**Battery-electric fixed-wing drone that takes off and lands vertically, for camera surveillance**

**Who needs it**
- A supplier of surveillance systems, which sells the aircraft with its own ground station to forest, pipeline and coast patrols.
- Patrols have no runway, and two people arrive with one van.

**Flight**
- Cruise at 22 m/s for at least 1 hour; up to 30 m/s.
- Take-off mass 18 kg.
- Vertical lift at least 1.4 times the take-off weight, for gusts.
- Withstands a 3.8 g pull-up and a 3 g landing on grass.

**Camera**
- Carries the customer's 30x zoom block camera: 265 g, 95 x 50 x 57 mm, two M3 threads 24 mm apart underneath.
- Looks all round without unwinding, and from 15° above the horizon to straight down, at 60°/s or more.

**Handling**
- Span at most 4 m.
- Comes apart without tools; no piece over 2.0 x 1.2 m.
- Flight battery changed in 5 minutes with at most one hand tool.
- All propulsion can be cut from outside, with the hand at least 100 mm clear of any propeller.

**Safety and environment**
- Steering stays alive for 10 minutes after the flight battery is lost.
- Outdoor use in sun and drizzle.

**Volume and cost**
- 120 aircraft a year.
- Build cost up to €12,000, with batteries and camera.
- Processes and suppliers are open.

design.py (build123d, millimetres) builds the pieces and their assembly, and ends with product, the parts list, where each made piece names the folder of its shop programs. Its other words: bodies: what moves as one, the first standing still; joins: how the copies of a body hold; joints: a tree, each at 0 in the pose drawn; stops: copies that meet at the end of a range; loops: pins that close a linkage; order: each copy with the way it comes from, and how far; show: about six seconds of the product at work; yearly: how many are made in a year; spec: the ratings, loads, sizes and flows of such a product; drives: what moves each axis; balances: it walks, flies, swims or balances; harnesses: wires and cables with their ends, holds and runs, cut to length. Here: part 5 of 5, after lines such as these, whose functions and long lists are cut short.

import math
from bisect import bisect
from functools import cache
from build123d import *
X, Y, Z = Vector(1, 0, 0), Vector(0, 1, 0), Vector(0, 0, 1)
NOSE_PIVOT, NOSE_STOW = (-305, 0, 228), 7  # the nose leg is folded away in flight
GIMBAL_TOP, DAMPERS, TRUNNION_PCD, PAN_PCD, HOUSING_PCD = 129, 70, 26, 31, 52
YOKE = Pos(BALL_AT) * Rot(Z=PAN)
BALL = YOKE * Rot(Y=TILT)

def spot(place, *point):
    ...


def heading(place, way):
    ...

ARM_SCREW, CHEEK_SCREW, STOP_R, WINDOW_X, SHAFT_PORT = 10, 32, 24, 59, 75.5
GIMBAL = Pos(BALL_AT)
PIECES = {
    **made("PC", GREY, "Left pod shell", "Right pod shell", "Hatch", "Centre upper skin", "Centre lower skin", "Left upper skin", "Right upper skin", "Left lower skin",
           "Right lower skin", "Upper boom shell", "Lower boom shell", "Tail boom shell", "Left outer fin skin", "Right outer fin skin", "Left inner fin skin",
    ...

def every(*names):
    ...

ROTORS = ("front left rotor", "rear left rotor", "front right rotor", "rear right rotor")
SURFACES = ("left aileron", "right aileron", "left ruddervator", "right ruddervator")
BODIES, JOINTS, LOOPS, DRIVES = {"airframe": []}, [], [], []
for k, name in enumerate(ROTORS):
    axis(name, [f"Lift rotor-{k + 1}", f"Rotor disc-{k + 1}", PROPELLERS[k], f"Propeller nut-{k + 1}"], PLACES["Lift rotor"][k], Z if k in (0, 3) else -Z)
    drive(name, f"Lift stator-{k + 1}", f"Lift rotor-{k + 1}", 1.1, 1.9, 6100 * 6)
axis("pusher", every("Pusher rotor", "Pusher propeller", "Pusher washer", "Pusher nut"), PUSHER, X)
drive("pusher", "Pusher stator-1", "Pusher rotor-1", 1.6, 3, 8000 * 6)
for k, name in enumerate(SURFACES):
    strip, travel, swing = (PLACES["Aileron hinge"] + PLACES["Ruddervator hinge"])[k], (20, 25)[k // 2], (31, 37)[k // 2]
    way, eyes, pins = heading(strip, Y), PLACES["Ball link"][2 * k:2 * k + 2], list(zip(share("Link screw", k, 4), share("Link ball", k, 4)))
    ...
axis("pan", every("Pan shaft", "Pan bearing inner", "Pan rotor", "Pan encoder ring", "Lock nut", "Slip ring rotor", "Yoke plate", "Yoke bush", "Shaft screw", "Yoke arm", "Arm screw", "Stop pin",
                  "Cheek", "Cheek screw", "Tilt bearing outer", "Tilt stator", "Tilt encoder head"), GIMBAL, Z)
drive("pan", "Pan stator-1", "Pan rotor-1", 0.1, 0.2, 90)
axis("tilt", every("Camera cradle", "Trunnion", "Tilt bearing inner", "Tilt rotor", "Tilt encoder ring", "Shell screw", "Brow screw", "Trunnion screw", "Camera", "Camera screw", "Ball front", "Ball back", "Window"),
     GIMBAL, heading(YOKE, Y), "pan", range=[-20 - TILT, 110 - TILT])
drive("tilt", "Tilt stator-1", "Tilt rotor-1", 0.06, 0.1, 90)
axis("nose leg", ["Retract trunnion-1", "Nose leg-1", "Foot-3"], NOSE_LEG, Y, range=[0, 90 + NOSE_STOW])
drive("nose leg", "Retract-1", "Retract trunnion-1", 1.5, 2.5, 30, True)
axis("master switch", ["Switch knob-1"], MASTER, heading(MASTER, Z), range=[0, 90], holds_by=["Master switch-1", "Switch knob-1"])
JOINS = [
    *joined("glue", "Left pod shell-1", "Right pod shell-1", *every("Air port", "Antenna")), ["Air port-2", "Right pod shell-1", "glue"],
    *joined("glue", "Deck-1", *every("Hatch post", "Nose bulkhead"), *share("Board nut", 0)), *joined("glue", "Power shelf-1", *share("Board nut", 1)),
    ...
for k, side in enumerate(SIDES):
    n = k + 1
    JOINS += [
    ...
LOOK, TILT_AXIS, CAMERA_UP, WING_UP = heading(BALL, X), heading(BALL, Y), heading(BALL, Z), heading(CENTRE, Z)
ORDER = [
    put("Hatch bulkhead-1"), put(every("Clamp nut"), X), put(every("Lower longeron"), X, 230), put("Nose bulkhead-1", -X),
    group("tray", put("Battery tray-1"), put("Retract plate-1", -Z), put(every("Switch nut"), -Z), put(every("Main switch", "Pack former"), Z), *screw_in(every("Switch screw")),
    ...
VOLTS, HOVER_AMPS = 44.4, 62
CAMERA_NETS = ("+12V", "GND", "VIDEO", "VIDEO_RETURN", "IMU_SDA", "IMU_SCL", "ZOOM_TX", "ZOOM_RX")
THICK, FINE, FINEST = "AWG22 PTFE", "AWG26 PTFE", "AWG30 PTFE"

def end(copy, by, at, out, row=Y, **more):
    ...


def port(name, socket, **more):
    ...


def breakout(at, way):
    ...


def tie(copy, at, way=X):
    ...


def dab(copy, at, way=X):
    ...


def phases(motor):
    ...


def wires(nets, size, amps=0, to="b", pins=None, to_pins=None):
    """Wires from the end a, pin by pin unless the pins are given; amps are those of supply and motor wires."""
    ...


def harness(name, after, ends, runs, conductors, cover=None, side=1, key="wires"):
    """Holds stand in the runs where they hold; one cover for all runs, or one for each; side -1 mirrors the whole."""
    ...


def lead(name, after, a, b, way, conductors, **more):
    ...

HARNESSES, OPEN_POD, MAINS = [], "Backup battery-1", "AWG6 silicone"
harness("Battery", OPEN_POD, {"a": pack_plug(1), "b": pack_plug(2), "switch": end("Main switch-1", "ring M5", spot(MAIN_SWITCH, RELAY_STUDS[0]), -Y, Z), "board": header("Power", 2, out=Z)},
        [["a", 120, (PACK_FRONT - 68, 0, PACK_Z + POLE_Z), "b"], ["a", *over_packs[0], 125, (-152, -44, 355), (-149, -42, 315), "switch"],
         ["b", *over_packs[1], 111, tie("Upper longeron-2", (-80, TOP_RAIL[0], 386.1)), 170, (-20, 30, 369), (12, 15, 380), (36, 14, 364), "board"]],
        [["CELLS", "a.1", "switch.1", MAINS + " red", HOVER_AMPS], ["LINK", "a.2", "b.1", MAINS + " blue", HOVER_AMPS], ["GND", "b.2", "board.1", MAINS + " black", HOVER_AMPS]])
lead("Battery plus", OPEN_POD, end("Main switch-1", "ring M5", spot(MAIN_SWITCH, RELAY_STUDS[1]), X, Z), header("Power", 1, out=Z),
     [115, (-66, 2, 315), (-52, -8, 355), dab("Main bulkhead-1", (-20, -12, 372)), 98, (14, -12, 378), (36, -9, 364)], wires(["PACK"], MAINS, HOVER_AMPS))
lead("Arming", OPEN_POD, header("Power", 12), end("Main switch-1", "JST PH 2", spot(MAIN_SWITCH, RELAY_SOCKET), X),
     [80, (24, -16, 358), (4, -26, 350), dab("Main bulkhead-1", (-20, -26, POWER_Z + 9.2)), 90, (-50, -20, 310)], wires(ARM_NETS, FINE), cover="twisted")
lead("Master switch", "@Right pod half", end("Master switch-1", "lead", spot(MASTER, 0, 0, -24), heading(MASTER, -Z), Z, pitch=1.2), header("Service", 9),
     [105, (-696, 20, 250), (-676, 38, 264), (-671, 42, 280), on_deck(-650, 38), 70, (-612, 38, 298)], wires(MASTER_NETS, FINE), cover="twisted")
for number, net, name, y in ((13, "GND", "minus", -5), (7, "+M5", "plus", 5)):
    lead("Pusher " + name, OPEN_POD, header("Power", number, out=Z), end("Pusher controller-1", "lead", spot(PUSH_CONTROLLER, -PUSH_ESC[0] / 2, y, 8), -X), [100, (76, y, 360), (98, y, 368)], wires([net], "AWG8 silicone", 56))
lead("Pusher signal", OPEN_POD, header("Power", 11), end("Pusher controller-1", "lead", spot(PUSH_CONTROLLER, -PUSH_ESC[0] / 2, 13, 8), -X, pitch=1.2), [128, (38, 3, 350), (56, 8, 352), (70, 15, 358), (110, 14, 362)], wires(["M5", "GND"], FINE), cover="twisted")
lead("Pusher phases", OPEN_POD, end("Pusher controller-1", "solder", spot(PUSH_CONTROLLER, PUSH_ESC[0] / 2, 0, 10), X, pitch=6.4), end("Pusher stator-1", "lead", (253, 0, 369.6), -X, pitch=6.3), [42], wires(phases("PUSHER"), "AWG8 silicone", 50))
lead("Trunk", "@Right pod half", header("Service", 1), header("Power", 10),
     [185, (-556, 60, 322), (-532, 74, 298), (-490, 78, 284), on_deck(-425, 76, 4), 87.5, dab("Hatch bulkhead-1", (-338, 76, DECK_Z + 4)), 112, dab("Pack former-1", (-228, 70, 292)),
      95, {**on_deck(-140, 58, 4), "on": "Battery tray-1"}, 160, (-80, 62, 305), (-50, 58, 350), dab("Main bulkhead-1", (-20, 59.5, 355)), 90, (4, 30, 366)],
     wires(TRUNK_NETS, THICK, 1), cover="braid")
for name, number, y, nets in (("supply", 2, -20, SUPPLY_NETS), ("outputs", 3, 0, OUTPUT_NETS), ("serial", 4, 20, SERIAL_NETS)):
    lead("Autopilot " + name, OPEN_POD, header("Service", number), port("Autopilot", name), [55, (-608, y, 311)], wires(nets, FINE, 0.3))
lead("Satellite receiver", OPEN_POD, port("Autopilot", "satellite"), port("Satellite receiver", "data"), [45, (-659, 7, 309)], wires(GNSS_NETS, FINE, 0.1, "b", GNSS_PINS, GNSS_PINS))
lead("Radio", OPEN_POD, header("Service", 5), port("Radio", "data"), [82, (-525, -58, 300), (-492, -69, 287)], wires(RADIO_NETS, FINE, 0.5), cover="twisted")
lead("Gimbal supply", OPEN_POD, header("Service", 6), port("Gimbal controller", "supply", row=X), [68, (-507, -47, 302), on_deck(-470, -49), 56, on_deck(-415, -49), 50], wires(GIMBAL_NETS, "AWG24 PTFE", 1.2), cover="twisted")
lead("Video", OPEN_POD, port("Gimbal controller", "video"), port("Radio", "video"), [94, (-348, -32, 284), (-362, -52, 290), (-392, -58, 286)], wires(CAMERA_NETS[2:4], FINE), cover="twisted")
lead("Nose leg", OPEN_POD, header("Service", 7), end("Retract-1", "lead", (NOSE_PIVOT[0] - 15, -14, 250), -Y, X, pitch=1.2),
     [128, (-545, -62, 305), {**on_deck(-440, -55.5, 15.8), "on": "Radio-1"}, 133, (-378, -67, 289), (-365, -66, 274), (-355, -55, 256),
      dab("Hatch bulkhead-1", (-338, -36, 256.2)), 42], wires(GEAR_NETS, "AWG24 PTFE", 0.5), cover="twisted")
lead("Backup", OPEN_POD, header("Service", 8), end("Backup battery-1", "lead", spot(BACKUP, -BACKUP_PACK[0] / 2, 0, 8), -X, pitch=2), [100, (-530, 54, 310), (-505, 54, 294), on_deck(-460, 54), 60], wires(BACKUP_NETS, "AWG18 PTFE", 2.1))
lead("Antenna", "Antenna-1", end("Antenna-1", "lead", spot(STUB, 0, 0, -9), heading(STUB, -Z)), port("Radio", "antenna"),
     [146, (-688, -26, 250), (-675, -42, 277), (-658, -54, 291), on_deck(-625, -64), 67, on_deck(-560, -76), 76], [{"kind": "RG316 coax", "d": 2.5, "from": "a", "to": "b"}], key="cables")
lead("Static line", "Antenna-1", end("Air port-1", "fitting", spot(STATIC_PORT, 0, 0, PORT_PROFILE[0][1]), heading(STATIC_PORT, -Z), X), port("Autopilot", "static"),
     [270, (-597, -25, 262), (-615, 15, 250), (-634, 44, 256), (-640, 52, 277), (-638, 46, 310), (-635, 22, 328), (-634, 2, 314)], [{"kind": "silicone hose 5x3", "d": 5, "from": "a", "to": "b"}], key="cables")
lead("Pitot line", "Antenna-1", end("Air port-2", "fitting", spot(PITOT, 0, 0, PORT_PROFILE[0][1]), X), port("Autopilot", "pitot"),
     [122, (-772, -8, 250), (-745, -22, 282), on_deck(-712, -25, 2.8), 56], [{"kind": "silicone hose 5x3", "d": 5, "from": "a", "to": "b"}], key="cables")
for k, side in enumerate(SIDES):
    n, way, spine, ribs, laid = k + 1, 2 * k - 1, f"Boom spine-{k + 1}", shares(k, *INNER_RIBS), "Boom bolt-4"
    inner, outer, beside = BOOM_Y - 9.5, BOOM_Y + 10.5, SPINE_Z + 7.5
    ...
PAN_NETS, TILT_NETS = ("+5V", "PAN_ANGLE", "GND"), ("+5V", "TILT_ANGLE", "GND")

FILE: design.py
for name, copy, y, z, nets, amps in (("pan motor", "Pan stator-1", -17, 105, phases("PAN"), 0.5), ("pan encoder", "Pan encoder head-1", 17, 109, PAN_NETS, 0.02)):
    lead(name.capitalize(), "Housing screw-4", end(copy, "lead", spot(GIMBAL, 0, y, z), Z, X, pitch=1), port("Gimbal controller", name),
         [94, spot(GIMBAL, 0, 0.9 * y, GIMBAL_TOP), spot(GIMBAL, 14, y, GIMBAL_TOP + 8), spot(GIMBAL, 52, 1.1 * y, GIMBAL_TOP + 9)], wires(nets, FINEST, amps))
lead("Slip ring", "Housing screw-4", end("Slip ring-1", "lead", spot(GIMBAL, 0, 0, GIMBAL_TOP + 2), X + Z, pitch=0.75), port("Gimbal controller", "slip ring"),
     [72, spot(GIMBAL, 45, 0, GIMBAL_TOP + 12)], wires((*phases("TILT"), *TILT_NETS, *CAMERA_NETS), FINEST, 0.4))
fork = breakout(spot(YOKE, 0, 0, 87), Z)
down = [[94, *(spot(YOKE, x, way * y, z) for x, y, z in ((0, 7, SHAFT_PORT), (0, 21, SHAFT_PORT), (18, 42, 77), (22.5, 48.5, 71))), tie(f"Yoke arm-{n}", spot(YOKE, 20.5, way * 49.5, 48), Z),
         60, spot(YOKE, 19, way * 57, 24), spot(YOKE, 13, way * 61.5, 11)] for n, way in ((1, 1), (2, -1))]
pads = [end(copy, "solder", spot(YOKE, 12.5, way * 59, -5), heading(YOKE, (0, way, 1.5)), heading(YOKE, X), pitch=0.75) for copy, way in (("Tilt stator-1", 1), ("Tilt encoder head-1", -1))]
harness("Yoke", "Slip ring-1", {"a": end("Slip ring rotor-1", "lead", spot(YOKE, 0, 0, GIMBAL_TOP - 30), -Z, heading(YOKE, X), pitch=0.75), "motor": pads[0], "encoder": pads[1]},
        [["a", 13, fork, *down[0], "motor"], [fork, *down[1], "encoder"]], wires(phases("TILT"), FINEST, 0.4, "motor") + wires(TILT_NETS + CAMERA_NETS, FINEST, 0.35, "encoder", range(4, 15)))
# The camera's eight circuits are spliced on a pad strip stuck to the encoder's head, and twist along the tilt axis; the strip isn't drawn
lead("Camera", "Tilt encoder head-1", end("Tilt encoder head-1", "solder", spot(YOKE, -8, -59, -10.5), heading(YOKE, (-1.6, -1, 1.2)), heading(YOKE, (0.6, 0, 0.8)), pitch=0.75), end("Camera-1", "lead", spot(BALL, 0, -25, 0), -TILT_AXIS, LOOK, pitch=0.75),
     [13, dab("Tilt encoder head-1", spot(YOKE, -11.5, -60.5, 1), heading(YOKE, (1, 0, 0.8))), 49, spot(YOKE, -5, -61.5, 2), spot(YOKE, 0, -53, 0)], wires(CAMERA_NETS, FINEST, 0.35))

SERVOS = [name + " servo" for name in SURFACES]
product = {
    "name": "Fixed-wing VTOL surveillance drone",
    "yearly": 120,
    "pieces": PIECES, "bodies": BODIES, "joins": JOINS, "joints": JOINTS, "loops": LOOPS, "drives": DRIVES, "harnesses": HARNESSES, "order": ORDER,
    "stops": [{"joint": "nose leg", "at": 90 + NOSE_STOW, "between": ["Retract trunnion-1", "Retract-1"]}],
    "balances": True,
    "show": [{"move": {"nose leg": 90 + NOSE_STOW, **dict.fromkeys(ROTORS, 360)}, "seconds": 1},
             {"move": {"nose leg": 0, **dict.fromkeys(ROTORS, 1440), "pusher": 360}, "seconds": 1.5, "steady": True},
             {"move": {"pusher": 1440, **dict(zip(SERVOS, (28, -28, 33, 33))), "pan": -134, "tilt": 60}, "seconds": 1.5, "steady": True},
             {"move": {"pusher": 2520, **dict(zip(SERVOS, (-28, 28, -33, -33))), "pan": 90, "tilt": -30}, "seconds": 1.5, "steady": True},
             {"move": {"nose leg": 90 + NOSE_STOW, **dict.fromkeys(ROTORS, 2520), **dict.fromkeys(SERVOS, 0), "pan": 0, "tilt": 0}, "seconds": 1.5, "steady": True}],
    "spec": {"size": [None, 3500, None], "grams": 18000, "volts": VOLTS,
             "loads": [{"on": copy, "newtons": 75, "way": [0, 0, 1]} for copy in every("Motor plate")]  # full thrust of a lift rotor
             + [{"on": copy, "newtons": 230, "way": [0, 0, 1]} for copy in every("Wing spar")]  # an outer wing's lift at 3.8 g
             + [{"on": copy, "newtons": 40, "way": [0, 0, -1]} for copy in every("Fin spar")]  # half the tail in a pull-up at 30 m/s
             + [{"on": copy, "newtons": 160, "way": [0, 0, 1]} for copy in every("Shin")] + [{"on": "Retract-1", "newtons": 260, "way": [0, 0, 1]}]},  # a landing at 3 g
}
